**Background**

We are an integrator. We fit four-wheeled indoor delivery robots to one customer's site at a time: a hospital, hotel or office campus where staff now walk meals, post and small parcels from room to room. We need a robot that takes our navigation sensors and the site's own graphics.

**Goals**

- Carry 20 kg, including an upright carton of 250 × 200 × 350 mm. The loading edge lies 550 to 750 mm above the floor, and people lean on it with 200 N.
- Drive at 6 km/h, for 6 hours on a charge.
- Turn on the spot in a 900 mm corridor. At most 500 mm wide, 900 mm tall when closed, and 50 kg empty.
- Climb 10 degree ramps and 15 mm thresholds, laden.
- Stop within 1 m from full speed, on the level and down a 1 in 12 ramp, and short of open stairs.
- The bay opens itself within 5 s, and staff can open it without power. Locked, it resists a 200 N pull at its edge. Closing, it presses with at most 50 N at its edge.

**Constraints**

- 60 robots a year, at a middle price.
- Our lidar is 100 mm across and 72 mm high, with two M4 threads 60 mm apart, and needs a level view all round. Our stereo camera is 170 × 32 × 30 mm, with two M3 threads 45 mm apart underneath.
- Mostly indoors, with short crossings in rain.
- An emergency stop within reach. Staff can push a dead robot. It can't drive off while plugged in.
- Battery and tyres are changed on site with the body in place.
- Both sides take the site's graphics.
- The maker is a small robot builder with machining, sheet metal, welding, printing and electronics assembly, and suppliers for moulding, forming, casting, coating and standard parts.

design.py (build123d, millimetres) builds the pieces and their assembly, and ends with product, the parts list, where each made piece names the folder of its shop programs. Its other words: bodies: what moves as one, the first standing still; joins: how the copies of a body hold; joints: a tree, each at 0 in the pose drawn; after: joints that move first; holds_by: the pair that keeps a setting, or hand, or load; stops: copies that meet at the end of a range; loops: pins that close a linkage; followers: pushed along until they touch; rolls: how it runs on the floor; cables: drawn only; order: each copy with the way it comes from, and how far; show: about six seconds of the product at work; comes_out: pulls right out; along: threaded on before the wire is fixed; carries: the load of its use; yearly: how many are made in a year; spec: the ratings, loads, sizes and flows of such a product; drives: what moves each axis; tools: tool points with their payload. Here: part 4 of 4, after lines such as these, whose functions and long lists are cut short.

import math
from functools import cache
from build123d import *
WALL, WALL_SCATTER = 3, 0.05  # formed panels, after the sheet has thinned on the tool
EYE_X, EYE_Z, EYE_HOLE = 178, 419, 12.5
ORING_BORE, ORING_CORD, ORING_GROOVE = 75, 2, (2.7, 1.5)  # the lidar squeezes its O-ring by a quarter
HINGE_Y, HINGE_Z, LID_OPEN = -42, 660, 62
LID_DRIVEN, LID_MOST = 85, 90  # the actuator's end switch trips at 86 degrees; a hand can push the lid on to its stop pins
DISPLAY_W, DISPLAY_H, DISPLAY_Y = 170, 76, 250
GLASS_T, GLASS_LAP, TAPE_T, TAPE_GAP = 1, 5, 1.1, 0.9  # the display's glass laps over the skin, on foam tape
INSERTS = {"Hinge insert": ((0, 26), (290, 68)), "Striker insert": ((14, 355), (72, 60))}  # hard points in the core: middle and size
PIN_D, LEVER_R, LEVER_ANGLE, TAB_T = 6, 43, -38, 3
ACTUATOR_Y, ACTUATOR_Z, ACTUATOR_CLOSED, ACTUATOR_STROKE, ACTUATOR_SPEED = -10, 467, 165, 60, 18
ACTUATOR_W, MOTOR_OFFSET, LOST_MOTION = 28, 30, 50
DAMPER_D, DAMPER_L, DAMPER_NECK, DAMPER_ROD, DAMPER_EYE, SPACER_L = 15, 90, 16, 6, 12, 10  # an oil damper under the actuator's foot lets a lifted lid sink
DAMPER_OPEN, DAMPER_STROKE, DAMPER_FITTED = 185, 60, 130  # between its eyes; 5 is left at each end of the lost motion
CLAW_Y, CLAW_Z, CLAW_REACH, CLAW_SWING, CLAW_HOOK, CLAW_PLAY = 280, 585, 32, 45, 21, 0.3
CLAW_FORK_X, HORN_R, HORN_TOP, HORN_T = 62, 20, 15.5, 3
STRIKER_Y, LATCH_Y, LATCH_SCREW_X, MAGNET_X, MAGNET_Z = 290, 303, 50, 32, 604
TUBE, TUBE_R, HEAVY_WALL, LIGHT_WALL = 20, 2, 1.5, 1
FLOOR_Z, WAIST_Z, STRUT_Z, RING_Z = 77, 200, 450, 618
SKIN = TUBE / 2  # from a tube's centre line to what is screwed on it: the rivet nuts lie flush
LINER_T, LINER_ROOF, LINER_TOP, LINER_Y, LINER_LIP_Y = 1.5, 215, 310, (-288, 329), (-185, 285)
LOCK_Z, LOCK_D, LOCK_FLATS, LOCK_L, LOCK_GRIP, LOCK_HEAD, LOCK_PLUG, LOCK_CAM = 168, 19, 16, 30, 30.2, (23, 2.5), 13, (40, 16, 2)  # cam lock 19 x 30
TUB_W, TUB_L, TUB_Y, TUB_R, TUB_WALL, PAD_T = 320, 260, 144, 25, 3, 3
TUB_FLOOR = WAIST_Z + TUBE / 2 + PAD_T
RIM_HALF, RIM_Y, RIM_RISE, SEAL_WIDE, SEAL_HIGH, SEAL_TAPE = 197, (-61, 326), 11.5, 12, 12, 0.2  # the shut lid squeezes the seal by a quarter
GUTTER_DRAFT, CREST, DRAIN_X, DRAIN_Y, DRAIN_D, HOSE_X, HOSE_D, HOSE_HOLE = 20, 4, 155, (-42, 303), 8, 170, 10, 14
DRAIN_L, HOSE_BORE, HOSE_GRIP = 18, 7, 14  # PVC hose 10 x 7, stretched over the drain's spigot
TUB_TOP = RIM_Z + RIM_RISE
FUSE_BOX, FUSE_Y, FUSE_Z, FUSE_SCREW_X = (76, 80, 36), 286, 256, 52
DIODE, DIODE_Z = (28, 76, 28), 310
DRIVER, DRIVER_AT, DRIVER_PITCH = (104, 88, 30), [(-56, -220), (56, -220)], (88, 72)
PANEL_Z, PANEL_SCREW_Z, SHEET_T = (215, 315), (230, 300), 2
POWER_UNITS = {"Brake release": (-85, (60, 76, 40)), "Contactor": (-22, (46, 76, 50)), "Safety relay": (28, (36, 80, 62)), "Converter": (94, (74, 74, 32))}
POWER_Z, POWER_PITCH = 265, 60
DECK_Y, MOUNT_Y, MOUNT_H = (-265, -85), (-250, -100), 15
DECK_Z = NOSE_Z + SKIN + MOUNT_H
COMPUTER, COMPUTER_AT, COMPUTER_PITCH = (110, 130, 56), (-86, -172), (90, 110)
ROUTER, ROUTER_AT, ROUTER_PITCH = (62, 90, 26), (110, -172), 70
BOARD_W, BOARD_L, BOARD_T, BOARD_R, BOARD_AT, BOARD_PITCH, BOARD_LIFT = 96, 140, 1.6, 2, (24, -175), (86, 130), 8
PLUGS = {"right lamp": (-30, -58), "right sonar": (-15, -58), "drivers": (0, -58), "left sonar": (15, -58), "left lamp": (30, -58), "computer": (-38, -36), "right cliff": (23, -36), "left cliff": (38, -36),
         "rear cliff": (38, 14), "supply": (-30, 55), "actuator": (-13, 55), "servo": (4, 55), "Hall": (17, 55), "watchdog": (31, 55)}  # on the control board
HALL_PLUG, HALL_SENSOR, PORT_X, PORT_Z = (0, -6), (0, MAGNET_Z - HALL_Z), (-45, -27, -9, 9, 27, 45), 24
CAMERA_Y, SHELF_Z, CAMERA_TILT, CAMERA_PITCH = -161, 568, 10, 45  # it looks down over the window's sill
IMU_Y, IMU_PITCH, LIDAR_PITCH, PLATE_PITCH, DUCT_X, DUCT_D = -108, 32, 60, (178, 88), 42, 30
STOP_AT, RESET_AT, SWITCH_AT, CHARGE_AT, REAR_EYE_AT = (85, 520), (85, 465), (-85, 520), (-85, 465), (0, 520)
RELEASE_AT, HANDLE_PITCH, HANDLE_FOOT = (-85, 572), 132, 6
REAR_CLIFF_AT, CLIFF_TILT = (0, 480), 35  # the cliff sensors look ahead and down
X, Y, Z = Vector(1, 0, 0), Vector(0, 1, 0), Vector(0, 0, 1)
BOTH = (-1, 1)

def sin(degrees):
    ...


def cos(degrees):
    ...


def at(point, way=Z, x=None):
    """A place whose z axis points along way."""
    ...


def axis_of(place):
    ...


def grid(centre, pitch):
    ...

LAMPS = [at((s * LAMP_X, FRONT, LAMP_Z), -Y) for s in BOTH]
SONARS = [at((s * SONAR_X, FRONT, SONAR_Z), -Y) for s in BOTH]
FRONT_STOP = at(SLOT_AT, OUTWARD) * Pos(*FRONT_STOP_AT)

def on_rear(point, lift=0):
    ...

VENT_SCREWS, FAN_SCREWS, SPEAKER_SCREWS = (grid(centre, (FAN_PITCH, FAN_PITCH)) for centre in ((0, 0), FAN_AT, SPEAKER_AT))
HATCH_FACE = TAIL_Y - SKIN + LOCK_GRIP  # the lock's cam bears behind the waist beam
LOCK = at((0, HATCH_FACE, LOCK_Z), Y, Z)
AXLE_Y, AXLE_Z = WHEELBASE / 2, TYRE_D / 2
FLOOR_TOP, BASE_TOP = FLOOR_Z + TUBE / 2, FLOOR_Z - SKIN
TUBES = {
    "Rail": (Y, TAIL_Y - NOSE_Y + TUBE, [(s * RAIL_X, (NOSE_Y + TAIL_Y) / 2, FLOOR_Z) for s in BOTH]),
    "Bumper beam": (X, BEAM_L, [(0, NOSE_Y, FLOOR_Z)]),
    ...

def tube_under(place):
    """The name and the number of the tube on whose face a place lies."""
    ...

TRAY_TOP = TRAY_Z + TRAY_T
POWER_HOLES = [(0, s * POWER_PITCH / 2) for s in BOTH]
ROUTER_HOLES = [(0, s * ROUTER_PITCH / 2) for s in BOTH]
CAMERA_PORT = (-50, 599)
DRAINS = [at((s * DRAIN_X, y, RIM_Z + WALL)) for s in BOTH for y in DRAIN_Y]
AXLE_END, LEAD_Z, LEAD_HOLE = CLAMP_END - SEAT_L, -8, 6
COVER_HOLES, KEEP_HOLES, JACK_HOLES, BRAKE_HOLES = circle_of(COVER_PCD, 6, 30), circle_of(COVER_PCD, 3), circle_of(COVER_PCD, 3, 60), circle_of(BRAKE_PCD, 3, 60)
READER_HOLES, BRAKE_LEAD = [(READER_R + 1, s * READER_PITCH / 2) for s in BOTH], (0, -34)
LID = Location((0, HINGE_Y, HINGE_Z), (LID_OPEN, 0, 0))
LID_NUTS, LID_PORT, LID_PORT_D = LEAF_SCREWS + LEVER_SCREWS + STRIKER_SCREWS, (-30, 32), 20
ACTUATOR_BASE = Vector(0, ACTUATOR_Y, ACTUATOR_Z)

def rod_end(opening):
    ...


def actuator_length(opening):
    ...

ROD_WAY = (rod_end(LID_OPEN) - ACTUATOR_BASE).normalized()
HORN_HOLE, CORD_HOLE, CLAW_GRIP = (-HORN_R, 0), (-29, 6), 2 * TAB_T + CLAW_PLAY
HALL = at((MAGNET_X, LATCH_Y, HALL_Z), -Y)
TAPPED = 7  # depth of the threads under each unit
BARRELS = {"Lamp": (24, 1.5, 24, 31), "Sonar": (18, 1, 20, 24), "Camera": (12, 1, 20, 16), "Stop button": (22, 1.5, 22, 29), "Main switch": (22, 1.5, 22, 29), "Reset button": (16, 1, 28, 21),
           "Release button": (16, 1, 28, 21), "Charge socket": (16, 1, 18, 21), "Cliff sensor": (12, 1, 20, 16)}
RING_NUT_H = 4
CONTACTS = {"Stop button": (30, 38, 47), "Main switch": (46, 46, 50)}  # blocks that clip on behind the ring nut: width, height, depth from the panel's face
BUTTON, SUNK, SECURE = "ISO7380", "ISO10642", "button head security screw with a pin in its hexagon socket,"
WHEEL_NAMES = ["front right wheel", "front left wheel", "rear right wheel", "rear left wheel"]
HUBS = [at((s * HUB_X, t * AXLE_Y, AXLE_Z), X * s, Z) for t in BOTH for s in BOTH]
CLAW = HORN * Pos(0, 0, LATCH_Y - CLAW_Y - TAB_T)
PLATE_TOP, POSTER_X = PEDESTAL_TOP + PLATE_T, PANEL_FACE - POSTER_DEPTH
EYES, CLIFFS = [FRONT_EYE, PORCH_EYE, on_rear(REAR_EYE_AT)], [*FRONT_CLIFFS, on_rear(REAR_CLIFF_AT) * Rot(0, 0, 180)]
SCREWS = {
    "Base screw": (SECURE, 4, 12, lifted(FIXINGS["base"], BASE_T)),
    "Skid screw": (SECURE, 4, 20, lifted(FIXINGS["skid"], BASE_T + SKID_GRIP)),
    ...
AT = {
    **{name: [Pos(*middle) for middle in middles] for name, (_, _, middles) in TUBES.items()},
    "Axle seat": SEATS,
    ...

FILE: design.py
# ---------------------------------------------------------------- The product


def each(*names):
    return [f"{name}-{k + 1}" for name in names for k in range(len(AT[name]))]


def share(name, k, parts):
    """The k-th of so many equal shares of a piece's copies."""
    count = len(AT[name]) // parts
    return each(name)[k * count:(k + 1) * count]


def made(material, finish, **more):
    return {"material": material, "finish": finish, **more}


def bought(name, material, finish, grams, **more):
    return {"bought": name, "material": material, "finish": finish, "grams": grams, **more}


def thread(size, start, end, male=False, pitch=None):
    return {"male": male, "d": size, "pitch": pitch or {3: 0.5, 4: 0.7}[size], "from": list(start), "to": list(end)}


def tapped(holes, size=4, low=0, high=TAPPED):
    return [thread(size, (x, y, low), (x, y, high)) for x, y in holes]


def bought_screw(standard, size, length):
    name = f"{standard} M{size}x{length}"
    if standard != SECURE:
        return {"bought": name}
    return bought(name, "stainless steel 304", "stainless steel", round(0.5 + 0.08 * length, 1), threads=[thread(size, (0, 0, 0), (0, 0, -length), True)])


def panel_unit(name, sold_as, material, finish, grams):
    size, pitch, length, _ = BARRELS[name]
    return {name: bought(sold_as, material, finish, grams, threads=[thread(size, (0, 0, 0), (0, 0, -length), True, pitch)]),
            f"{name} nut": bought(sold_as, "PA6", "black plastic", 2, threads=[thread(size, (0, 0, 0), (0, 0, -RING_NUT_H), False, pitch)])}


STEEL, SHEET, BAR = "mild steel S235", "aluminium 5052-H32", "aluminium 6061-T6"
GREY, WHITE, BLACK, FRAME_PAINT = "#8b9090 plastic", "#f0f0ee plastic", "black plastic", "dark grey paint"
MOTOR_KIT = "frameless outer-rotor hub motor kit 148 x 25, 24 V, wound for 200 rpm and 0.8 N m/A, 20 magnets N35SH, Hall sensors and thermistor, 8 N m rated, 18 N m peak"
BRAKE_KIT = "flat spring-applied brake 84 x 17.5, 24 V 15 W, 5 N m"
ENCODER_KIT = "magnetic encoder ring and reader 62, bore 50, 4096 steps"
ACTUATOR = f"electric linear actuator 24 V 1.5 A, IP65, 200 N, {ACTUATOR_SPEED} mm/s, stroke {ACTUATOR_STROKE}, back-drivable screw with a friction brake that slips at 280 N, with end switches and potentiometer"
SERVO_KIT = "waterproof hobby servo standard 65 g, 5 V 1.8 A, steel gears, 2 N m, with aluminium arm"
STOP_KIT = "sealed emergency stop M22, red 40 mushroom, latching, with a clip-on block of two NC contacts 24 V 3 A"
SWITCH_KIT = "sealed key-operated main switch M22, key withdrawn on or off, with a clip-on contact block, two poles, 32 V 40 A"
DAMPER_KIT = f"oil damper with eyes {DAMPER_ROD}/{DAMPER_D}, stroke {DAMPER_STROKE}, length {DAMPER_OPEN}, no gas force, free in extension, 100 N at 25 mm/s in compression"
LOCK_KIT = "cam lock 19 x 30, cam 40, 2 keys, keyed alike"
SOCKET_KIT = "sealed charging socket M16, IP67, 3 sunk contacts, 48 V 7 A, keyed, with an NC switch that the plug opens and a captive rubber cap"

MADE = {
    **{name: made(STEEL, FRAME_PAINT) for name in [*TUBES, "Axle seat", "Hinge fork", "Claw fork", "Actuator foot"]},
    **{name: made(SHEET, "aluminium") for name in ("Base plate", "Battery tray", "Battery strap", "Power panel", "Fuse bracket", "Deck", "Sensor bracket", "Latch bracket", "Lid plate")},
    **{name: made(SHEET, "black paint") for name in ("Left liner", "Right liner", "Tyre ring")},
    **{name: made(BAR, "aluminium") for name in ("Stator carrier", "Wheel rim", "Inner cover", "Lidar plate")},
    **{name: made(BAR, "black anodised aluminium") for name in ("Outer cover", "Hinge leaf")},
    **{name: made("stainless steel 303", "stainless steel") for name in ("Hinge pin", "Clevis pin")},
    "Claw pin": made("phosphor bronze", "bronze"),
    **{name: made("stainless steel 304", "stainless steel") for name in ("Claw", "Striker", "Striker pin")},
    **{name: made("ASA", GREY) for name in ("Front shell", "Rear panel", "Left skirt", "Right skirt", "Lid skin")},
    **{name: made("ASA", WHITE) for name in ("Left panel", "Right panel", "Poster pane")},
    **{name: made("PA12", "grey plastic") for name in ("Chin block", "Crown block", "Side block", "Hook", "Upstand", "Louvre", "Tail skid")},
    **{name: made("foam", "black foam") for name in ("Buffer", "Tub pad", "Strap pad", "Nose seal", "Tail seal", "Chin seal")},  # EPDM sponge
    **{name: made("ABS", BLACK) for name in INSERTS},
    **{name: made("PC", "#101014 plastic") for name in ("Slot window", "Porch window")},  # smoked: the cameras see through them
    "Axle": made("alloy steel 42CrMo4", "blackened steel"),
    "Axle cap": made("aluminium 7075-T6", "aluminium"),
    "Lid lever": made("structural steel S355", "zinc steel"),
    "Tray guide": made("acetal (POM)", WHITE),
    "Bezel": made("PA12", "#8b9090 paint"),
    "Pedestal": made("PA12", "#6e7273 paint"),
    "Poster frame": made("ASA", "#3c3e42 plastic"),
    "Hatch": made(SHEET, "#8b9090 paint"),
    "Tub": made("HDPE", "#34363a plastic"),
    "Rim": made("ABS", "#34363a plastic"),
    "Lid core": made("foam", "white foam"),  # rigid PET foam, 100 kg/m3
    "Control board": made("FR4", "green"),
    "Hall board": made("FR4", "green"),
}

BOUGHT = {
    **{name: bought_screw(*sizes) for name, (*sizes, _) in SCREWS.items()},
    **{name: {"bought": "CLINCH M3"} for name in ("Liner nut", "Servo nut")},
    **{name: {"bought": "CLINCH M4"} for name in ("Bracket nut", "Lid nut")},
    **{name: {"bought": "ISO10511 M4"} for name in ("Strap nut", "Fan nut")},
    **{name: {"bought": "INSERT M4x8"} for name in ("Shell insert", "Pedestal insert")},
    **{name: {"bought": "BEARING 6203"} for name in ("Bearing inner ring", "Bearing outer ring")},
    "Stud": {"bought": "STUD M4x12"},
    "Board standoff": {"bought": "STANDOFF M3x10"},
    "Hall standoff": {"bought": "STANDOFF M3x5"},
    "Clip": {"bought": "DIN6799 4"},
    "Magnet": {"bought": "MAGNET 6x3"},
    "Lidar seal": {"bought": f"ORING {ORING_BORE}x{ORING_CORD}"},
    **{name: bought("blind rivet nut M4, small countersunk head, sheet 0.5-2, steel", "zinc steel", "zinc steel", 1.1, set=True, threads=[thread(4, (0, 0, -4.5), (0, 0, -9))]) for name in ("Heavy rivet nut", "Light rivet nut")},
    "Key": bought("parallel key DIN 6885 A 6 x 6 x 14", "steel C45", "steel", 3.6),
    "Bush": bought("flanged plain bush 6 x 8 x 6, flange 12, plastic", "filled pa6 with solid lubricant", "dark grey plastic", 0.3),
    "Shaft seal": bought("rotary shaft seal 17 x 30 x 7, type A, nbr", "rubber", "black rubber", 7.4),
    "Grommet": bought("rubber grommet for a 20 mm hole, 20 x 15, 1.5 mm panel", "rubber", "black rubber", 1.9, flexible=True),
    "Duct grommet": bought("rubber grommet for a 30 mm hole, 30 x 24, 3 mm panel", "rubber", "black rubber", 3.8, flexible=True),
    "Hose grommet": bought("rubber grommet for a 14 mm hole, 14 x 10, 1.5 mm panel", "rubber", "black rubber", 1.1, flexible=True),
    "Lead grommet": bought("thin-walled lead bush 6 x 5.5", "PA6", WHITE, 0.1),
    "Axle grommet": bought("push-in cable bush 9 x 7", "rubber", "black rubber", 0.3),
    "Wire duct": bought("slotted wiring duct 40 x 25, self-adhesive, cut to 170", "PVC", "grey plastic", 28),
    "Cable clip": bought("self-adhesive cable clip 16 x 13", "PA6", BLACK, 1),
    "Lid seal": bought("hollow D seal 12 x 12, wall 1, soft EPDM sponge, 0.03 N/mm when squeezed by a quarter, self-adhesive, joined to a ring", "foam", "black foam", 20),
    "Hatch seal": bought("extra soft closed-cell EPDM sponge strip 10 x 7, 0.07 N/mm when squeezed by a quarter, self-adhesive, laid to a ring", "foam", "black foam", 7),
    "Pedestal gasket": bought("closed-cell EPDM sponge tape 5 x 3, self-adhesive, laid to a ring", "foam", "black foam", 1.5),
    "Plate seal": bought("closed-cell EPDM sponge cord 3, joined to a ring", "foam", "black foam", 1.8),
    "Filter mat": bought("washable filter mat G2, 54 x 3, open-cell foam", "foam", "black foam", 0.2),
    "Hatch pin": bought("rivet-in locating pin 6 x 18, shank 4 for 2 mm sheet, stainless", "stainless steel 304", "stainless steel", 4.2, set=True),
    "Lock barrel": bought(LOCK_KIT, "zinc die-cast", "chrome", 28.9, threads=[thread(LOCK_D, (0, 0, 0), (0, 0, -LOCK_L), True, 1)]),
    "Lock plug": bought(LOCK_KIT, "zinc die-cast, with a zinc steel cam", "zinc steel", 34.1),
    "Barrel nut": bought(LOCK_KIT, "zinc steel", "zinc steel", 3.2, threads=[thread(LOCK_D, (0, 0, -SHEET_T), (0, 0, -SHEET_T - 3), False, 1)]),
    "Rear washer": bought("large or penny washer M4, 16 x 1.2, zinc steel", "zinc steel", "zinc steel", 1.8),
    "Drain": bought(f"flanged drain spigot {DRAIN_D} for a push-on hose of {HOSE_BORE} bore", "PA6", BLACK, 0.6),
    "Handle": bought("bridge handle, holes 132 apart, 1000 N", "pa6, glass-filled", BLACK, 55),
    "Front washer": bought("thick washer DIN 7349 M4, 12 x 1.6, black zinc steel", "zinc steel", "blackened steel", 1.2),
    "Guide post": bought("hexagon standoff M4 x 20, female-female, 7 across flats, brass", "brass", "brass", 5, threads=[thread(4, (0, 0, 0), (0, 0, TUBE))]),
    "Rubber mount": bought("rubber buffer mount 15 x 15 M4, stud and tapped hole", "rubber and steel", "black rubber", 8, threads=[thread(4, (0, 0, 0), (0, 0, -10), True), thread(4, (0, 0, MOUNT_H), (0, 0, MOUNT_H - TAPPED))]),
    "Tyre": bought("cushion tyre 200 x 55 with two air chambers, 60 N/mm, for a 166 rim", "rubber NR", "black rubber", 380),
    "Stator": bought(MOTOR_KIT, "electrical steel and copper", "copper", 900),
    "Magnet ring": bought(MOTOR_KIT, "steel and neodymium", "nickel", 480),
    "Brake": bought(BRAKE_KIT, "steel and copper", "blackened steel", 330, threads=tapped(BRAKE_HOLES, high=8)),
    "Brake disc": bought(BRAKE_KIT, "friction lining", "#6b5a48 plastic", 18),
    "Encoder ring": bought(ENCODER_KIT, "steel and ferrite", "blackened steel", 22),
    "Encoder reader": bought(ENCODER_KIT, "PBT", BLACK, 6),
    "Actuator body": bought(ACTUATOR, "aluminium and steel", "aluminium", 360),
    "Actuator rod": bought(ACTUATOR, "stainless steel", "chrome", 60),
    "Damper tube": bought(DAMPER_KIT, "steel and oil", "black paint", 53),
    "Damper rod": bought(DAMPER_KIT, "steel", "chrome", 27),
    "Damper spacer": bought("round spacer M6 x 10, bore 6.4, outside 12, nylon", "PA6", WHITE, 0.9),
    "Servo case": bought(SERVO_KIT, "pa6, glass-filled", BLACK, 62),
    "Servo output": bought(SERVO_KIT, "aluminium", "aluminium", 4, threads=tapped([HORN_HOLE], 3, HORN_TOP - HORN_T, HORN_TOP)),
    "Battery": bought("lithium-ion battery pack 7S8P 25.2 V 25.6 Ah 645 Wh, 20 A, with protection board and thermistor", "cells in an ABS case", "#24509a plastic", 4200),
    "Motor driver": bought("dual-channel brushless servo driver 24 V, 2 x 10 A (30 A peak), CAN, encoder inputs, safe torque off, brake outputs fed only from a supply input of their own, and a brake release input", "aluminium", "black anodised aluminium", 330, threads=tapped(grid((0, 0), DRIVER_PITCH))),
    "Fuse box": bought("splash-proof blade fuse box 32 V, 6 ways with negative bus, fuses 20 A, 10 A and 7.5 A", "PA6", BLACK, 130, threads=tapped(POWER_HOLES)),
    "Charge diode": bought("potted ideal-diode module 60 V 10 A", "aluminium and resin", "black anodised aluminium", 70, threads=tapped(POWER_HOLES)),
    "Brake release": bought("dc back-up module 24 V 3 A with its own lithium iron phosphate cell of 10 Wh, charger, protection and thermistor, and a switched output", "cell in an ABS case", "grey plastic", 220, threads=tapped(POWER_HOLES)),
    "Contactor": bought("dc contactor 24 V coil with suppressor, 50 A, with mirror contact", "PA6 and copper", "#c8c8c0 plastic", 190, threads=tapped(POWER_HOLES)),
    "Safety relay": bought("safety relay 24 V, two channels, monitored reset, watchdog input, four NO contacts 6 A and a signal contact", "PA6", "#e0b800 plastic", 170, threads=tapped(POWER_HOLES)),
    "Converter": bought("dc-dc converter 18-36 V to two regulated outputs, 12 V 6 A and 24 V 4 A, short-circuit proof", "aluminium", "aluminium", 310, threads=tapped(POWER_HOLES)),
    "Computer": bought("fanless embedded computer with graphics processor, 12 V 25 W, Ethernet, CAN, USB and audio", "aluminium", "black anodised aluminium", 850, threads=tapped(grid((0, 0), COMPUTER_PITCH))),
    "Router": bought("LTE and Wi-Fi router 12 V 5 W, 3 Ethernet ports, with 4 antennas", "aluminium", "dark grey paint", 190, threads=tapped(ROUTER_HOLES)),
    "Imu": bought("nine-axis inertial unit, USB 5 V", "aluminium", "#d06018 paint", 15, threads=tapped([(s * IMU_PITCH / 2, 0) for s in BOTH], 3)),
    "Stereo camera": bought("stereo depth camera, 120 baseline, USB 5 V 2 W", "aluminium", "black anodised aluminium", 165, threads=tapped([(s * CAMERA_PITCH / 2, 0) for s in BOTH], 3)),
    "Lidar": bought("16-line lidar 100 x 72, IP67, 12 V 8 W, Ethernet", "aluminium and PC", "#16222a plastic", 830, threads=tapped([(s * LIDAR_PITCH / 2, 0) for s in BOTH])),
    "Display": bought("bar touch display 7 inch, USB-C 5 V 3 W, with cover glass", "glass and steel", "#24262e plastic", 170),
    "Display tape": bought("double-sided closed-cell foam tape 4.5 x 0.8, laid to a ring", "foam", "black foam", 0.5),
    "Fan": bought("axial fan 60 x 60 x 15, IP55, 12 V 1.2 W, 28 m3/h", "pbt, glass-filled", BLACK, 41),
    "Fan guard": bought("finger guard for a 60 fan", "PA6", BLACK, 6),
    "Speaker": bought("boxed active USB loudspeaker with 3 W amplifier, 5 V 0.7 A, IP65, plastic cone", "ABS", BLACK, 70, threads=tapped(VENT_SCREWS)),
    **panel_unit("Lamp", "sealed LED lamp 24 V 1.5 W, 45 lens, M24 with ring nut and gasket", "PC", "#c4c6c6 plastic", 24),
    **panel_unit("Sonar", "sealed ultrasonic distance sensor 5 V, M18 with ring nut", "PBT", "#646a6a plastic", 10),
    **panel_unit("Camera", "sealed USB camera 720p 5 V, 22 head, M12 with ring nut", "aluminium and glass", "#0c0c0e plastic", 12),
    **panel_unit("Stop button", STOP_KIT, "PA6", "red plastic", 28),
    "Stop button contacts": bought(STOP_KIT, "PA6 and copper", BLACK, 30),
    **panel_unit("Main switch", SWITCH_KIT, "PA6", BLACK, 25),
    "Main switch contacts": bought(SWITCH_KIT, "PA6 and copper", BLACK, 85),
    **panel_unit("Reset button", "sealed reset push button M16, one NO contact 24 V 1 A, side terminals", "stainless steel 304", "stainless steel", 16),
    **panel_unit("Release button", "sealed key-operated push button M16, spring return, one NO contact 24 V 1 A, side terminals", "stainless steel 304", "stainless steel", 24),
    **panel_unit("Cliff sensor", f"sealed multi-zone time-of-flight floor sensor 24 V 0.5 W, range 2 m, field 90 x 60 degrees, turned down by {CLIFF_TILT}, open-collector output, 22 head, M12 with ring nut", "aluminium and glass", "#0c0c0e plastic", 12),
    **panel_unit("Charge socket", SOCKET_KIT, "zinc alloy", "nickel", 14),
    "Charge cap": bought(SOCKET_KIT, "rubber", "black rubber", 1.5),
}


def wheel(k):
    turning = ("Bearing outer ring", "Shaft seal", "Encoder ring", "Inner cover", "Outer cover", "Wheel rim", "Magnet ring", "Tyre", "Tyre ring", "Brake disc", "Inner cover screw", "Outer cover screw", "Tyre ring screw")
    return [copy for name in turning for copy in share(name, k, 4)]


def to_one(name, holder, how):
    return [[copy, holder, how] for copy in each(name)]


def shared_out(name, holders, how):
    """Equal shares of a piece's copies, each joined to one of the holders."""
    return [[copy, holder, how] for k, holder in enumerate(holders) for copy in share(name, k, len(holders))]


def welds():
    """Each tube is welded at both ends to the tubes that it butts against."""
    found = []
    for name, (way, length, middles) in TUBES.items():
        for k, middle in enumerate(middles):
            for s in BOTH:
                if other := tube_under(at(Vector(middle) + way * (s * length / 2), way * -s)):
                    found.append([f"{name}-{k + 1}", f"{other[0]}-{other[1] + 1}", "weld"])
    return found + [[f"Axle seat-{k + 1}", tube, "weld"] for k in range(4) for tube in (f"Rail-{k % 2 + 1}", f"Axle beam-{k // 2 + 1}")]


SIDE_PANELS, LINERS = ["Right panel-1", "Left panel-1"], ["Right liner-1", "Left liner-1"]
JOINS = [
    *welds(),
    *to_one("Hinge fork", "Hinge beam-1", "weld"),
    *to_one("Actuator foot", "Actuator beam-1", "weld"),
    ["Claw fork-1", "Latch beam-1", "weld"],
    ["Striker pin-1", "Striker-1", "weld"],
    # Rivet nuts, upset behind the tube's wall once the frame is coated, and the hatch's riveted pins
    *[[copy, "{}-{}".format(tube_under(p)[0], tube_under(p)[1] + 1), "stake"] for name in ("Heavy rivet nut", "Light rivet nut") for copy, p in zip(each(name), AT[name])],
    *to_one("Hatch pin", "Hatch-1", "stake"),
    # Self-clinching parts: the sheet flows into their undercut
    *shared_out("Liner nut", LINERS, "press"),
    *to_one("Stud", "Battery tray-1", "press"),
    *to_one("Board standoff", "Deck-1", "press"),
    *to_one("Bracket nut", "Sensor bracket-1", "press"),
    *to_one("Servo nut", "Latch bracket-1", "press"),
    *to_one("Hall standoff", "Latch bracket-1", "press"),
    *to_one("Lid nut", "Lid plate-1", "press"),
    # Knurled inserts, melted in
    *to_one("Pedestal insert", "Pedestal-1", "press"),
    *shared_out("Shell insert", each("Chin block", "Crown block"), "press"),
    # Press fits
    *shared_out("Bush", each("Hinge leaf"), "press"),
    ["Claw pin-1", "Claw fork-1", "press"],
    *shared_out("Bearing outer ring", [f"{side} cover-{k + 1}" for k in range(4) for side in ("Inner", "Outer")], "press"),
    *shared_out("Shaft seal", each("Inner cover"), "press"),
    *shared_out("Tyre", each("Wheel rim"), "press"),
    *shared_out("Axle grommet", each("Axle"), "press"),
    # Retaining compound in the motors, structural adhesive on shell and lid
    *shared_out("Stator carrier", each("Axle"), "glue"),
    *shared_out("Lead grommet", each("Axle"), "glue"),
    *shared_out("Stator", each("Stator carrier"), "glue"),
    *shared_out("Magnet ring", each("Wheel rim"), "glue"),
    *shared_out("Encoder ring", each("Inner cover"), "glue"),
    *[join for name in ("Side block", "Hook") for join in shared_out(name, SIDE_PANELS, "glue")],
    *[join for name in ("Chin block", "Crown block", "Bezel", "Upstand") for join in to_one(name, "Front shell-1", "glue")],
    *[[copy, face, "glue"] for copy in each("Lid core", *INSERTS) for face in ("Lid skin-1", "Lid plate-1")],
    ["Slot window-1", "Bezel-1", "glue"],
    ["Porch window-1", "Pedestal-1", "glue"],
    ["Magnet-1", "Striker-1", "glue"],
    *to_one("Drain", "Rim-1", "glue"),
    # Double-sided tape
    *shared_out("Poster pane", SIDE_PANELS, "glue"),
    *shared_out("Poster frame", each("Poster pane"), "glue"),
    *shared_out("Tub pad", each("Bearer"), "glue"),
    *[join for name in ("Wire duct", "Nose seal", "Tail seal", "Chin seal") for join in shared_out(name, LINERS, "glue")],
    *shared_out("Cable clip", each("Top rail"), "glue"),
    ["Strap pad-1", "Battery strap-1", "glue"],
    ["Buffer-1", "Bumper beam-1", "glue"],
    ["Lid seal-1", "Rim-1", "glue"],
    ["Hatch seal-1", "Hatch-1", "glue"],
    ["Pedestal gasket-1", "Front shell-1", "glue"],
    *[[name, "Display tape-1", "glue"] for name in ("Display-1", "Lid skin-1")],
    # Rubber grommets
    ["Grommet-1", "Lid plate-1", "snap"],
    *to_one("Duct grommet", "Sensor bracket-1", "snap"),
    *shared_out("Hose grommet", LINERS, "snap"),
]


def put(copies, way=None, travel=40):
    """One step; way is the side from which the copies come."""
    copies = copies if isinstance(copies, list) else [copies] if copies[0] == "@" or copies[-1].isdigit() else each(copies)
    return {"put": copies, **({"from": list(way), "travel": travel} if way else {})}


def place_of(copy):
    name, number = copy.rsplit("-", 1)
    return AT[name][int(number) - 1]


def drive(copies, travel=35, side=1):
    """Steps for screws, nuts and the like, each along its own axis."""
    ways = {}
    for copy in each(copies) if isinstance(copies, str) else copies:
        ways.setdefault(tuple(round(side * v, 5) + 0 for v in axis_of(place_of(copy))), []).append(copy)
    return [put(same, way, travel) for way, same in ways.items()]


def group(name, *steps):
    return {"group": name, "steps": list(steps)}


def along(copies, *moves):
    return {"put": copies if isinstance(copies, list) else [copies], "path": [list(move) for move in moves]}


def hub_steps(k):
    out, n = axis_of(HUBS[k]), k + 1
    bearings = list(zip(share("Bearing inner ring", k, 4), share("Bearing outer ring", k, 4)))
    return [
        group(f"hub motor {n}",
              put(f"Axle-{n}"), *drive(share("Lead grommet", k, 4)), put(f"Key-{n}", Z), put(f"Stator carrier-{n}", out, 60), put(f"Stator-{n}", out, 60),
              put([f"Brake-{n}", f"Brake disc-{n}"], out, 60), *drive(share("Brake screw", k, 4)),
              put(f"Encoder reader-{n}", -out, 90), *drive(share("Reader screw", k, 4)),
              group(f"inner cover {n}", put(f"Inner cover-{n}"), put(list(bearings[0]), out), put(f"Shaft seal-{n}", -out), put(f"Encoder ring-{n}", out)), put(f"@inner cover {n}", -out, 90),
              group(f"rotor {n}", put(f"Wheel rim-{n}"), put(f"Magnet ring-{n}", out, 50)), put(f"@rotor {n}", out, 70), *drive(share("Inner cover screw", k, 4)),
              group(f"outer cover {n}", put(f"Outer cover-{n}"), put(list(bearings[1]), -out)), put(f"@outer cover {n}", out), *drive(share("Outer cover screw", k, 4)), put(f"Axle grommet-{n}", -out),
              put(f"Tyre-{n}", out, 70), put(f"Tyre ring-{n}", out), *drive(share("Tyre ring screw", k, 4))),
        put(f"@hub motor {n}", out, 130),
        *[along(copies, Z * 35, -out * 45 - Y * 45, Z * 560) if k < 2 else put(copies, Z, 560) for copies in ([f"Axle cap-{n}"], share("Clamp bolt", k, 4))],
    ]


def through_panel(name, numbers=None):
    copies = [f"{name}-{n}" for n in numbers] if numbers else each(name)
    return drive(copies, 50) + drive([copy.replace("-", " nut-") for copy in copies], 50, -1)


def liner_steps(k, name):
    seals = [put(share("Hose grommet", k, 2), Z, 15), put([f"Nose seal-{k + 1}", f"Tail seal-{k + 1}"], Z, 110), put(f"Chin seal-{k + 1}", X * BOTH[k])]
    return [group(name, put(name), *drive(share("Liner nut", k, 2), 15), *seals), put(f"@{name}", X * BOTH[k], 80), put(f"Wire duct-{k + 1}", X * -BOTH[k])]


def side_steps(k, name):
    out = X * BOTH[k]
    return [group(name, put(name), put(share("Side block", k, 2) + share("Hook", k, 2), -out, 70), put(f"Poster pane-{k + 1}", out), put(f"Poster frame-{k + 1}", out)), along(f"@{name}", Z * 13, out * 80)]


LID_UP = axis_of(LID)
ORDER = [
    # The flat floor frame is welded first, and its four axle grooves are finished on the mill while nothing stands over them
    group("floor frame", put("Rail-1"), *[put(name, X) for name in ("Bumper beam", "Axle beam", "Tail beam", "Rail-2")], put("Axle seat", Z)), put("@floor frame"),
    # Two bars in those grooves hold it flat in the jig while the upper frame is welded on
    *[put(name, Z) for name in ("Front upright", "Rear upright")],
    put("Waist beam-1", -Y, 250), put("Waist beam-2", Y), put("Actuator beam", -Y, 250), put("Bearer", Z, 450), put("Nose post", Z),
    *[put(name, Z, 320) for name in ("Nose beam", "Nose rail", "Hinge beam", "Latch beam", "Top rail")],

    put("Hinge fork", Z, 80), put("Actuator foot", Y, 100), put("Claw fork", -Y),
    *drive("Heavy rivet nut", 15), *drive("Light rivet nut", 15), put("Cable clip", -Z),
    group("base", put("Base plate"), put("Motor driver", Z), *drive("Driver screw"), put("Guide post", Z), *drive("Lower post screw")), put("@base", -Z, 60), *drive("Base screw"), put("Tail skid", -Z), *drive("Skid screw"),
    put("Buffer", -Y), put("Tray guide", Y, 520), *drive("Guide screw"), *drive("Upper post screw"),
    group("power", put("Power panel"), *[put(name, -Y) for name in POWER_UNITS], *drive("Power unit screw")), along("@power", -Y * 10, X * 330), *drive("Power panel screw"),
    *liner_steps(0, "Right liner"), *liner_steps(1, "Left liner"), *drive("Liner screw"),
    *[step for k in range(4) for step in hub_steps(k)],
    *drive("Rubber mount"),
    group("deck", put("Deck"), put("Board standoff", -Z, 15), put("Computer", Z), put("Router", Z), *drive("Deck unit screw"), put("Control board", Z), *drive("Board screw")),
    put("@deck", Z, 300), *drive("Deck screw"),
    group("sensors", put("Sensor bracket"), *drive("Bracket nut", 15), *drive("Duct grommet", 15), put("Stereo camera", -Y, 50), put("Imu", Z), *drive("Sensor screw")), put("@sensors", Z, 100), *drive("Bracket screw"),
    put("Claw pin", -Y, 20), put("Claw", Y, 15), put("Clip-8", -X, 15),
    group("latch", put("Latch bracket"), *drive("Servo nut", 15), put("Hall standoff", Y, 15), group("servo", put(["Servo case-1", "Servo output-1"]), *drive("Claw screw")),
          put("@servo", -Y, 50), *drive("Servo screw"), put("Hall board", -Y), *drive("Hall board screw")), along("@latch", Y * 4, -Z * 30, Y * 70), *drive("Latch screw"),
    put("Right skirt", -X), put("Left skirt", X), *drive("Skirt screw"),
    *[step for block, insert in zip(each("Chin block", "Crown block"), each("Shell insert")) for step in (group(block.lower(), put(block), *drive([insert], 15)), put(f"@{block.lower()}", Z))],
    *drive(share("Shell screw", 0, 2)), along("Shell screw-3", -Z * 35, -X * 80), along("Shell screw-4", -Z * 35, X * 80),
    # The shell is bonded to its four blocks in place, so that the adhesive takes up what frame and shell are out of true
    group("front", put("Front shell"), put("Bezel", -Y, 70), *drive("Slot window"), *through_panel("Sonar"), *through_panel("Lamp"), *through_panel("Camera", (1,)), *through_panel("Cliff sensor", (1, 2)),
          *through_panel("Stop button", (2,)), *drive(["Stop button contacts-2"], 50, -1)),
    put("@front", -Y, 280), *drive("Front washer"), *drive("Front screw"), put("Upstand", Z), put("Pedestal gasket", Z),
    group("pedestal", put("Pedestal"), *drive("Pedestal insert", 15), put("Camera-2", -Y, 50), along("Camera nut-2", Y * 22, Z * 80), put("Porch window", -Y)), put("@pedestal", Z, 70), *drive("Pedestal screw", 100),
    put("Plate seal", Z), group("lidar", put("Lidar plate"), put("Lidar seal", Z), put("Lidar", Z), *drive("Lidar screw")), put("@lidar", Z), *drive("Lidar plate screw"),
    group("fuses", put("Fuse bracket"), put("Fuse box", Y), put("Charge diode", Y), *drive("Fuse box screw")), along("@fuses", Z * 5, Y * 70), *drive("Fuse bracket screw"),
    group("rear", put("Rear panel"), put("Filter mat", Y), put("Louvre", Y), put("Fan", -Y), put("Fan guard", -Y), *drive("Fan screw", 45), *drive("Fan nut"), put("Speaker", -Y), *drive("Speaker screw"),
          *through_panel("Camera", (3,)), *through_panel("Cliff sensor", (3,)),
          *[step for name in ("Stop button", "Main switch", "Reset button", "Release button", "Charge socket") for step in through_panel(name, (1,))], put("Charge cap", Y), *[put(f"{name} contacts-1", -Y) for name in CONTACTS]),
    put("@rear", Y, 70), *drive("Rear washer"), *drive("Rear screw"), put("Handle", Y), *drive("Handle screw"),
    put("Tub pad", Z, 480), put("Tub", Z, 500),
    {**along("Rim-1", Y * 44 + Z * 4.5, Z * 120), "turn": {"at": [0, RIM_Y[0], TUB_TOP + WALL], "axis": [1, 0, 0], "angle": 15}}, *drive("Rim screw"), *drive("Drain"), put("Lid seal", Z, 80),
    group("actuator", put(["Actuator body-1", "Actuator rod-1"])), along("@actuator", -Z * 248, -Y * 23, X * 100, Y * 23 + Z * 110, X * 160),
    group("damper", put(["Damper tube-1", "Damper rod-1"])), along("@damper", -Z * 40, -Y * 25, X * 100, Z * 30, X * 160), put("Damper spacer", -Y, 25),
    put(each("Hinge pin")[4:], X, 45), put(each("Clip")[4:6], -Y, 15),
    *[step for k in range(2) for step in (group(f"leaf {k + 1}", put(f"Hinge leaf-{k + 1}"), *drive(share("Bush", k, 2), 15)), put(f"@leaf {k + 1}", Z, 50))],
    put(each("Hinge pin")[:4], X, 45), put(each("Clip")[:4], -Y, 4),
    *side_steps(0, "Right panel"), *side_steps(1, "Left panel"), *drive("Side screw"),
    group("lid", put("Lid plate"), *drive("Lid nut", 15), put("Grommet", -LID_UP, 15), *[put(name, LID_UP) for name in ("Lid core", *INSERTS, "Lid skin", "Display tape", "Display")],
          group("striker", put("Striker"), *drive("Striker pin", 20), *drive("Magnet", 15)), put("@striker", -LID_UP), put("Lid lever", -LID_UP), *drive("Lid bracket screw")),
    put("@lid", (LID_UP + LID.y_axis.direction * 4).normalized(), 150), *drive("Leaf screw", 15), put("Clevis pin", -X, 20), put("Clip-7", -Y, 15),
    group("battery", put("Battery tray"), put("Stud", -Z, 20), put("Battery", Z), group("strap", put("Battery strap"), put("Strap pad", -Z, 100)), put("@strap", Z, 100), *drive("Strap nut")), put("@battery", Y, 520), *drive("Tray screw"),
    group("hatch", put("Hatch"), put("Hatch pin", -Y), put("Lock barrel", Y), put("Barrel nut", -Y), put("Lock plug", -Y), put("Hatch seal", -Y)), put("@hatch", Y, 50),
]


def cable(d, colour, *corners, moving=None):
    """Straight runs between corners that are rounded to over three diameters. moving: a body, and from which corner on the cable goes with it."""
    points = [Vector(p) for p in corners]
    ways = [(b - a).normalized() for a, b in zip(points, points[1:])]
    through = [(0, points[0], ways[0])]
    for k, (corner, before, after) in enumerate(zip(points[1:], ways, ways[1:]), 1):
        turn, radius = before.get_angle(after), 3.15 * d
        start, inward = corner - before * radius * math.tan(math.radians(turn / 2)), (after - before * cos(turn)).normalized()
        steps = math.ceil(turn / 46)
        for a in [turn * n / steps for n in range(steps + 1)]:
            through.append((k, start + (before * sin(a) + inward * (1 - cos(a))) * radius, before * cos(a) + inward * sin(a)))
    through.append((len(ways), points[-1], ways[-1]))
    return {"d": d, "finish": f"{colour} rubber", "through": [[moving[0] if moving and k >= moving[1] else "chassis", list(p), list(way)] for k, p, way in through]}


def on(place, *points):
    return [(place * Pos(*p)).position for p in points]


def plug(name, rise):
    """A plug on the control board, and the corner above it."""
    return on(AT["Control board"][0], (*PLUGS[name], BOARD_T), (*PLUGS[name], rise))


def port(number, side, reach):
    """A socket on the computer's front (-1) or back (1), and the corner outside it."""
    return on(AT["Computer"][0], *[(PORT_X[number], side * (COMPUTER[1] / 2 + out), PORT_Z) for out in (-4, reach)])


def terminal(name, end, x, y, z):
    """A terminal under (-1) or on top of (1) a unit of the power panel, and the corner at height z."""
    return [(x, y, POWER_Z + end * (POWER_UNITS[name][1][1] / 2 - 3)), (x, y, z)]


def fuse(end, y, z, x):
    """A terminal on the fuse box's right (-1) or left (1) end, and the corner beside it at x."""
    return [(end * (FUSE_BOX[1] / 2 - 3), y, z), (x, y, z)]


def driver(side, row, y, z):
    """A socket in a driver's inner (-1) or outer (1) row, and the corner at height z."""
    x = side * (DRIVER_AT[1][0] + row * 36)
    return [(x, y, BASE_TOP + DRIVER[2] - 5), (x, y, z)]


def behind(place, length, reach):
    """The back of a unit that goes through a panel, and the corner behind it."""
    return on(place, (0, 0, -length), (0, 0, -length - reach))


def motor_cables(k):
    hub, side = HUBS[k], BOTH[k % 2]
    split = -26  # where the sheath ends in the axle
    leave = on(hub, (0, 0, split), (0, 0, AXLE_END - 19))
    if k < 2:
        way = [(side * 80, -AXLE_Y - 10, 165), *driver(side, 1, -240, 165)[::-1]]
    else:
        way = [(side * 94, AXLE_Y, 150), (side * 118, 128, 164), (side * 118, -90, 164), (side * 108, -150, 142), *driver(side, 1, -200, 142)[::-1]]

    def lead(d, colour, bore, bush, *rest):
        """From its place (x, y) in the bore, through a bush as far as (x, z over the bush's axis), and on."""
        return cable(d, colour, *on(hub, (*bore, split), (*bore, LEAD_Z + bush[1]), (bush[0], bore[1], LEAD_Z + bush[1]), *rest))

    def to_coil(angle):
        return [(radius * cos(angle), radius * sin(angle), z) for radius, z in ((33, -9), (39, -16), (52.5, -16))]

    phases = [lead(1.7, "yellow", (-1, 0.9), (-19, 1.4), *to_coil(140)), lead(1.7, "green", (-1, -0.9), (-19, 1.4), *to_coil(220)), lead(1.7, "blue", (-2.5, 0), (-19, -0.1), *to_coil(200))]
    sensors = [lead(2, "grey", (1, 1.1), (19, 0.9), *to_coil(40)), lead(2, "grey", (1, -1.1), (21, 0.9), (27, -1.1, -10), (31.5, -1.1, -10))]  # Hall sensors and thermistor; encoder
    brake = lead(1, "red", (2.9, 0), (17, -1.5), (17, -20, LEAD_Z - 1.5), (*BRAKE_LEAD, LEAD_Z - 1.5), (*BRAKE_LEAD, 0))  # a flat pair
    return [cable(6.5, "black", *leave, *way), *phases, *sensors, brake]


def front_cables(side, name):
    lamp, sonar, cliff = (plug(f"{name} {unit}", rise) for unit, rise in (("lamp", 28), ("sonar", 28), ("cliff", 68)))
    return [cable(3, "black", *lamp, (lamp[1].X, NOTCH_Y, lamp[1].Z), (lamp[1].X, NOTCH_Y, 290), *behind(LAMPS[side > 0], BARRELS["Lamp"][2], 22)[::-1]),
            cable(3, "grey", *sonar, (sonar[1].X, NOTCH_Y, sonar[1].Z), (sonar[1].X, NOTCH_Y, 200), *behind(SONARS[side > 0], BARRELS["Sonar"][2], 22)[::-1]),
            cable(3, "white", *cliff, (cliff[1].X, CLIFF_LANE_Y, cliff[1].Z), (side * 120, CLIFF_LANE_Y, cliff[1].Z), *behind(CLIFFS[side > 0], CLIFF_L, 22)[::-1])]


def hose(drain):
    """From a drain of the gutter down into the wheel well."""
    x, y, z = drain.position
    out = math.copysign(HOSE_X, x)
    return cable(HOSE_D, "grey", (x, y, z - DRAIN_L + HOSE_GRIP), (x, y, z - 60), (out, y, z - 160), (out, y, LINER_ROOF - 25))


NOTCH_Y, CLIFF_LANE_Y, RAIL_LANE_Z, BACK_Y = -256, -262, RING_Z - SKIN - 3, 301  # cable lanes
EYE_L, CLIFF_L = BARRELS["Camera"][2], BARRELS["Cliff sensor"][2]
ROUTER_Y, ROUTER_Z, SOCKET_Z = ROUTER_AT[1] + ROUTER[1] / 2 - 4, DECK_Z + SHEET_T + 14, TRAY_TOP + 61

# Rails. Each cable is a sheath with both leads of its circuit.
#   25.2 V, 20 A   battery (its protection board cuts at 40 A) -> main switch -> fuse box, 2 x 4 mm2
#   29.4 V, 5 A, 7.5 A fuse   charge socket -> ideal diode -> fuse box -> battery's charge plug, 2 x 1 mm2 and the thermistor's lead; the diode keeps the socket dead
#   25.2 V, 20 A fuse   fuse box -> contactor -> both dual drivers, 2 x 2.5 mm2; the drivers together take 15 A from the battery at most
#   25.2 V, 10 A fuse   fuse box -> converter, whose two outputs hold their voltage from the full pack's 29.4 V to the empty one's 19.6 V:
#     12 V, 6 A   computer 2.1 A and 1.5 A for its USB ports, router 0.4 A, lidar 0.7 A, fan 0.1 A
#     24 V, 4 A   four brake coils 2.4 A; safety relay and contactor coil 0.3 A; brake release, on charge 0.1 A; control board: lid actuator 1.5 A (DRV8871), lamps 0.12 A
#                 (MOSFET), cliff sensors 0.06 A, and its 5 V, 2 A and 3.3 V rails: servo, sonars, Hall board. Servo and actuator run in turn, and only with the brakes closed.
#                 A suppressor diode 5KP24A across the lid's H-bridge takes what the actuator generates when a hand moves the lid.
#   5 V from the computer's USB ports: stereo camera, three cameras, inertial unit, display, and the speaker with its own amplifier (0.7 A)
# Wheels. The right driver runs both right wheels, the left one both left wheels, 10 A each and 22.5 A peak. One 6.5 cable to each hollow axle carries 13 PTFE
#   cores: three phases of 1 mm2 (1.7 across), eight of 0.14 mm2 (0.8) for Hall sensors, thermistor and encoder, and two of 0.25 mm2 (1.0) for the brake
#   coil (0.6 A from the driver's brake output, held at half voltage).
# Rearing. In every mode the drivers ramp the speed at 0.5 m/s2, and hold 6 km/h at most, 1.3 m/s down slopes of over 5 degrees and 0.3 m/s in reverse; the inertial unit takes the torque away if the nose lifts.
#   Peak torque or a pull on the handle can still lift it, as far as the tail skids let it.
# Stop. Both contacts of each stop button, front and rear in series, the reset button and the control board's watchdog (a 24 V high-side output) go to the safety relay. Its four contacts
#   break the contactor's coil, the lid's H-bridge, the brake coils' 24 V and the drivers' safe torque off inputs; a cable of 4 x 0.5 mm2 takes the last two to
#   each driver. The coils have no path from the drivers' link, so motors that generate can't hold the brakes open. The control board reads the signal contact.
# Charging. The plug opens the socket's switch, which lies in line with the contactor's coil: the robot can't drive off on its lead.
# Edges. The two front cliff sensors watch both wheel tracks from 0.4 to 2 m ahead of the tyres, and the third the floor behind. Laden, from 1.68 m/s and
#   with 0.1 s of delay, the brakes stop the robot in 0.62 m. A sensor that sees no floor, or a broken lead, makes the control board halt the drivers;
#   if they don't halt, it drops its watchdog.
# Pushing. While the keyed button under the handle is held, the brake release feeds all four coils (2.4 A) from its own cell, through the diodes of the drivers'
#   release inputs: with the pack flat or out, the main switch off or the stop pressed. Let go, the brakes close again.
# Plugs. On the control board like plugs have like pins: supply VH 2, lamps XH 2, CAN XH 3, sonars XH 4, actuator XH 5, safety relay XH 6, cliff sensors PH 3,
#   Hall board ZH 3, servo SL 3.
# Data. CAN: computer -> control board -> left driver -> right driver. Ethernet: lidar -> router -> computer.
CABLES = [
    cable(8, "red", (-45, 108, SOCKET_Z), (-45, 170, SOCKET_Z), (-92, 288, SOCKET_Z), (-92, 288, 320), (-136, 292, 420), (-136, 292, 520), (-108, 292, 520)),  # battery to main switch
    cable(8, "red", (-62, BACK_Y, 520), (-34, BACK_Y, 520), (-34, BACK_Y, 400), (66, BACK_Y, 330), *fuse(1, BACK_Y, 275, 66)[::-1]),
    cable(5, "black", *behind(on_rear(CHARGE_AT), BARRELS["Charge socket"][2], 28), (-70, 289, 345), (-70, 304, DIODE_Z), (3 - DIODE[1] / 2, 304, DIODE_Z)),  # charge socket to diode
    cable(5, "black", (DIODE[1] / 2 - 3, 308, DIODE_Z), (82, 308, DIODE_Z), *fuse(1, BACK_Y, 255, 82)[::-1]),
    cable(3, "yellow", (-93, 320, CHARGE_AT[1]), (-124, 320, CHARGE_AT[1]), (-124, 308, 250), (-124, 308, 163), (-124, -108, 163), (-124, -108, 192), *terminal("Contactor", -1, -29, -105, 192)[::-1]),  # the socket's switch
    cable(5, "black", *fuse(1, BACK_Y, 235, 90), (90, BACK_Y, SOCKET_Z), (45, 170, SOCKET_Z), (45, 108, SOCKET_Z)),
    cable(7, "red", *fuse(-1, BACK_Y, 236, -118), (-118, BACK_Y, 177), (-118, -101, 177), (-80, -101, 200), *terminal("Contactor", -1, -36, -101, 200)[::-1]),
    cable(7, "red", *terminal("Contactor", -1, -22, -101, 195), *driver(-1, -1, -200, 195)[::-1]),
    cable(7, "red", *terminal("Contactor", -1, -8, -101, 195), *driver(1, -1, -200, 195)[::-1]),
    cable(5, "red", *fuse(-1, 300, 256, -128), (-128, 300, 178), (-128, -105, 178), (-128, -105, 340), *terminal("Converter", 1, 112, -104, 340)[::-1]),
    cable(3, "red", *terminal("Converter", 1, 64, -105, 320), *terminal("Safety relay", 1, 28, -105, 320)[::-1]),
    cable(3, "red", *terminal("Converter", 1, 72, -105, 329), *terminal("Brake release", 1, -70, -105, 329)[::-1]),
    cable(4, "red", *terminal("Converter", 1, 86, -96.5, 404), *plug("supply", 39)[::-1]),
    cable(3, "yellow", *terminal("Safety relay", 1, 18, -101, 317), *terminal("Contactor", 1, -10, -101, 317)[::-1]),
    cable(3, "yellow", *terminal("Safety relay", 1, 38, -96.5, 396), *plug("watchdog", 30)[::-1]),
    *[cable(4, "yellow", *terminal("Safety relay", -1, x, -101, 208), (side * 82, -220, 204), (side * 82, -220, BASE_TOP + DRIVER[2] - 5)) for side, x in zip(BOTH, (17, 31))],  # brake supply and safe torque off
    cable(4, "yellow", (100, BACK_Y, 520), (124, BACK_Y, 520), (124, BACK_Y, 174), (124, -97, 174), (100, -97, 203), *terminal("Safety relay", -1, 38, -97, 203)[::-1]),  # rear stop button
    cable(4, "yellow", *terminal("Safety relay", 1, 29, -97, 480), (115, -179, 480), *on(FRONT_STOP, (0, -34, -34), (0, -19, -34))),  # front stop button
    cable(3, "yellow", (93, 311, 465), (117, 311, 465), (117, 294, 170), (117, -105, 170), (96, -105, 194), *terminal("Safety relay", -1, 24, -105, 194)[::-1]),  # reset button
    cable(3, "yellow", (-93, 309, RELEASE_AT[1]), (-128, 309, RELEASE_AT[1]), (-128, 309, 168), (-128, -113, 168), (-128, -113, 322), *terminal("Brake release", 1, -100, -101, 322)[::-1]),  # release button
    *[cable(3, "red", *terminal("Brake release", -1, x, -105, 213), (x, -135, 213), (side * 101, -220, 213), (side * 101, -220, BASE_TOP + DRIVER[2] - 5)) for side, x in zip(BOTH, (-104, -70))],
    cable(4, "black", *terminal("Converter", 1, 80, -97, 382), (45, -82, 382), *port(5, 1, 25)[::-1]),
    cable(3, "black", *terminal("Converter", 1, 124, -98, ROUTER_Z), (128, -112, ROUTER_Z), (128, ROUTER_Y, ROUTER_Z)),
    cable(3, "black", *terminal("Converter", 1, 100, -97, 500), (46, -101, 600), (46, -101, 707), (14, -81, 707), (14, -81, 669), (-11, -100, 669), (-11, -100, PLATE_TOP)),  # lidar, with a drip loop
    cable(3, "black", *terminal("Converter", -1, 124, -105, 212), (129, -105, 180), (129, 280, 180), (105, 280, 300), (105, 324, 322), (105, 324, 350)),  # fan
    *[lead for k in range(4) for lead in motor_cables(k)],
    cable(3, "green", *port(5, -1, 22), (-22, -259, 406), *plug("computer", 40)[::-1]),
    cable(3, "green", *plug("drivers", 28), (24, NOTCH_Y, 394), (24, NOTCH_Y, 150), *driver(1, -1, -240, 120)[::-1]),
    cable(3, "green", *driver(1, -1, -220, 115), *driver(-1, -1, -220, 115)[::-1]),
    *front_cables(-1, "right"),
    *front_cables(1, "left"),
    cable(3, "white", *plug("rear cliff", 65), (104, -44, 430), (104, -44, 575), (172, 0, RAIL_LANE_Z), (172, 283, RAIL_LANE_Z), (172, 283, 490), *behind(CLIFFS[2], CLIFF_L, 32)[::-1]),
    cable(4, "black", *plug("actuator", 230), *on(AT["Actuator body"][0], (0, -85, 70), (0, -MOTOR_OFFSET - 12, 70)), moving=("actuator", 3)),
    cable(3, "brown", *plug("servo", 55), (116, -48, 421), (116, -48, 560), (180, -10, RAIL_LANE_Z), (180, 294, RAIL_LANE_Z), (120, 294, CLAW_Z), (70, 322, CLAW_Z), (10.1, 322, CLAW_Z)),
    cable(3, "grey", *plug("Hall", 46), (124, -52, 412), (124, -52, 540), (176, -10, RAIL_LANE_Z - 6), (176, 270, RAIL_LANE_Z - 6), (150, 285, 560), (MAGNET_X, 285, 560), *on(HALL, (*HALL_PLUG, 18), (*HALL_PLUG, 3 + BOARD_T))),
    cable(5, "blue", *port(4, 1, 38), (92, -69, ROUTER_Z), (92, ROUTER_Y, ROUTER_Z)),
    cable(5, "blue", (110, ROUTER_Y, ROUTER_Z), (110, -107, ROUTER_Z), (110, -107, 500), (46, -108, 600), (46, -108, 702), (16, -88, 702), (16, -88, 668), (-10, -107, 668), (-10, -107, PLATE_TOP)),
    cable(4, "black", *port(3, 1, 18), (-77, -89, 470), (CAMERA_PORT[0], -110, CAMERA_PORT[1] - 7), (CAMERA_PORT[0], CAMERA_Y + 12, CAMERA_PORT[1] - 7)),
    cable(3, "black", *port(2, 1, 59), (-95, -48, 520), (-120, -25, 575), (-40, -12, 575), *on(LID, (LID_PORT[0], 28, -30), (*LID_PORT, -0.5), (LID_PORT[0], DISPLAY_Y - DISPLAY_H / 2 + GLASS_LAP, -0.5)), moving=("lid", 5)),
    cable(3, "black", *port(1, 1, 57), (-135, -50, 540), (-176, -10, RAIL_LANE_Z), (-176, 292, RAIL_LANE_Z), (-130, 292, 553), (-30, 292, 553), *behind(EYES[2], EYE_L, 23)[::-1]),
    cable(3, "grey", *port(0, 1, 14), (-122, -50, 376), (-170, -20, 219), (-170, 280, 219), (-108, 280, 300), (-108, 318, 322), (-108, 318, 350)),  # speaker
    cable(3, "black", *port(1, -1, 18), (-100, -255, EYE_Z), *behind(EYES[0], EYE_L, 18)[::-1]),
    cable(3, "black", *port(3, -1, 16), (-77, -246, 460), (37, -106, 540), (37, -106, 639), (21, -106, 639)),  # inertial unit
    cable(3, "black", *port(4, -1, 16), (-59, -244, 450), (40, -112, 520), (40, -112, 684), (0, -108, 684), *behind(EYES[1], EYE_L, 10)[::-1]),
    cable(1.5, "orange", (-30, 279, 160), (-30, 279, 500), (-28, 289, 545), *on(CLAW, (*CORD_HOLE, -6), (*CORD_HOLE, TAB_T)), moving=("claw", 3)),  # hand release, behind the locked hatch; the lid then lifts by hand
    *[hose(drain) for drain in DRAINS],
]


LID_BODY = each("Lid skin", "Lid core", *INSERTS, "Lid plate", "Lid nut", "Display", "Display tape", "Grommet", "Lid lever", "Striker", "Striker pin", "Magnet", "Hinge leaf", "Bush", "Leaf screw", "Lid bracket screw")
SHUT = actuator_length(0) - actuator_length(LID_OPEN)
WIDE = actuator_length(LID_DRIVEN) - actuator_length(LID_OPEN)
PAYLOAD = 20

product = {
    "name": "Four-wheeled delivery robot",
    "yearly": 60,
    "pieces": {**{name: {"folder": name.lower().replace(" ", "_"), **piece} for name, piece in MADE.items()}, **BOUGHT},
    "bodies": {
        "chassis": ["Rail-1"],
        **{name: wheel(k) for k, name in enumerate(WHEEL_NAMES)},
        "lid": LID_BODY,
        "damper": ["Damper tube-1", "Hinge pin-5", "Clip-5"],
        "actuator": ["Actuator body-1"],
        "rod": ["Actuator rod-1", "Clevis pin-1", "Clip-7"],
        "servo arm": each("Servo output", "Claw screw"),
        "claw": ["Claw-1"],
        "hatch": each("Hatch", "Hatch seal", "Hatch pin", "Lock barrel", "Barrel nut"),
        "lock": ["Lock plug-1"],
    },
    "joins": JOINS,
    "joints": [
        *[{"name": name, "type": "hinge", "on": "chassis", "moves": name, "at": list(hub.position), "axis": [1, 0, 0]} for name, hub in zip(WHEEL_NAMES, HUBS)],
        {"name": "lid", "type": "hinge", "on": "chassis", "moves": "lid", "at": [0, HINGE_Y, HINGE_Z], "axis": [1, 0, 0], "range": [-LID_OPEN, LID_MOST - LID_OPEN]},
        {"name": "damper", "type": "slide", "on": "chassis", "moves": "damper", "at": list(ACTUATOR_BASE), "axis": [0, 0, 1], "range": [0, LOST_MOTION]},
        {"name": "actuator swing", "type": "hinge", "on": "damper", "moves": "actuator", "at": list(ACTUATOR_BASE), "axis": [1, 0, 0]},
        {"name": "lid actuator", "type": "slide", "on": "actuator", "moves": "rod", "at": list(ACTUATOR_BASE), "axis": list(ROD_WAY), "range": [SHUT, WIDE]},
        {"name": "latch", "type": "hinge", "on": "chassis", "moves": "servo arm", "at": [0, LATCH_Y, CLAW_Z], "axis": [0, -1, 0], "range": [-CLAW_SWING, 0]},
        {"name": "claw", "type": "hinge", "on": "chassis", "moves": "claw", "at": [0, CLAW_Y, CLAW_Z], "axis": [0, -1, 0]},
        {"name": "hatch", "type": "slide", "on": "chassis", "moves": "hatch", "at": [0, HATCH_FACE, WAIST_Z], "axis": [0, 1, 0], "range": [0, 50], "comes_out": True, "after": {"hatch lock": 90}},
        {"name": "hatch lock", "type": "hinge", "on": "hatch", "moves": "lock", "at": list(LOCK.position), "axis": [0, 1, 0], "range": [0, 90], "holds_by": ["Lock barrel-1", "Lock plug-1"]},
    ],
    "stops": [{"joint": "lid", "at": LID_MOST - LID_OPEN, "between": ["Hinge leaf-1", "Hinge pin-3"]}],
    "followers": [{"joint": "damper", "between": ["Hinge pin-5", "Actuator foot-1"], "toward": -1}],  # the weight of lid and actuator keeps the pin at the bottom of its slots
    "loops": [{"between": ["rod", "lid"], "at": list(rod_end(LID_OPEN)), "axis": [1, 0, 0]},
              {"between": ["claw", "servo arm"], "type": "slot", "at": list(on(CLAW, (*HORN_HOLE, 0))[0]), "axis": [0, -1, 0], "along": list(CLAW.x_axis.direction)}],
    "drives": [
        *[{"joint": name, "by": [f"Stator-{k + 1}", f"Magnet ring-{k + 1}"], "rated": 8, "peak": 18, "speed": 1200, "brake": True} for k, name in enumerate(WHEEL_NAMES)],
        {"joint": "lid actuator", "by": ["Actuator body-1", "Actuator rod-1"], "rated": 200, "peak": 250, "speed": ACTUATOR_SPEED},
        {"joint": "latch", "by": ["Servo case-1", "Servo output-1"], "rated": 0.7, "peak": 2, "speed": 300},
    ],
    "rolls": {"along": [0, -1, 0], "wheels": [[name, f"Tyre-{k + 1}"] for k, name in enumerate(WHEEL_NAMES)]},
    "tools": [{"on": "Tub-1", "at": [0, TUB_Y, TUB_FLOOR + 150], "payload_kg": PAYLOAD}],
    "carries": [{"on": ["Tub-1"], "newtons": 10 * PAYLOAD}],
    "cables": CABLES,
    "order": ORDER,
    "show": [
        {"move": {"lid actuator": SHUT}, "seconds": round(-SHUT / ACTUATOR_SPEED + 0.05, 1)},
        {"move": {"latch": -CLAW_SWING}, "seconds": 0.3},
        {"move": {"roll": 600}, "seconds": 1.5},
        {"move": {"latch": 0}, "seconds": 0.3},
        {"move": {"lid actuator": WIDE}, "seconds": round((WIDE - SHUT) / ACTUATOR_SPEED + 0.05, 1)},
    ],
    "spec": {"grams": 40000, "volts": 25.2, "watts": 95, "run_hours": 6,
             "work": [{"drive": "lid actuator", "by": "motor", "out": "lid", "travel": LID_DRIVEN, "newtons": 3500, "rated": 200}]},  # the shut lid's weight, in N mm; that weight and the claw squeeze the seal
}
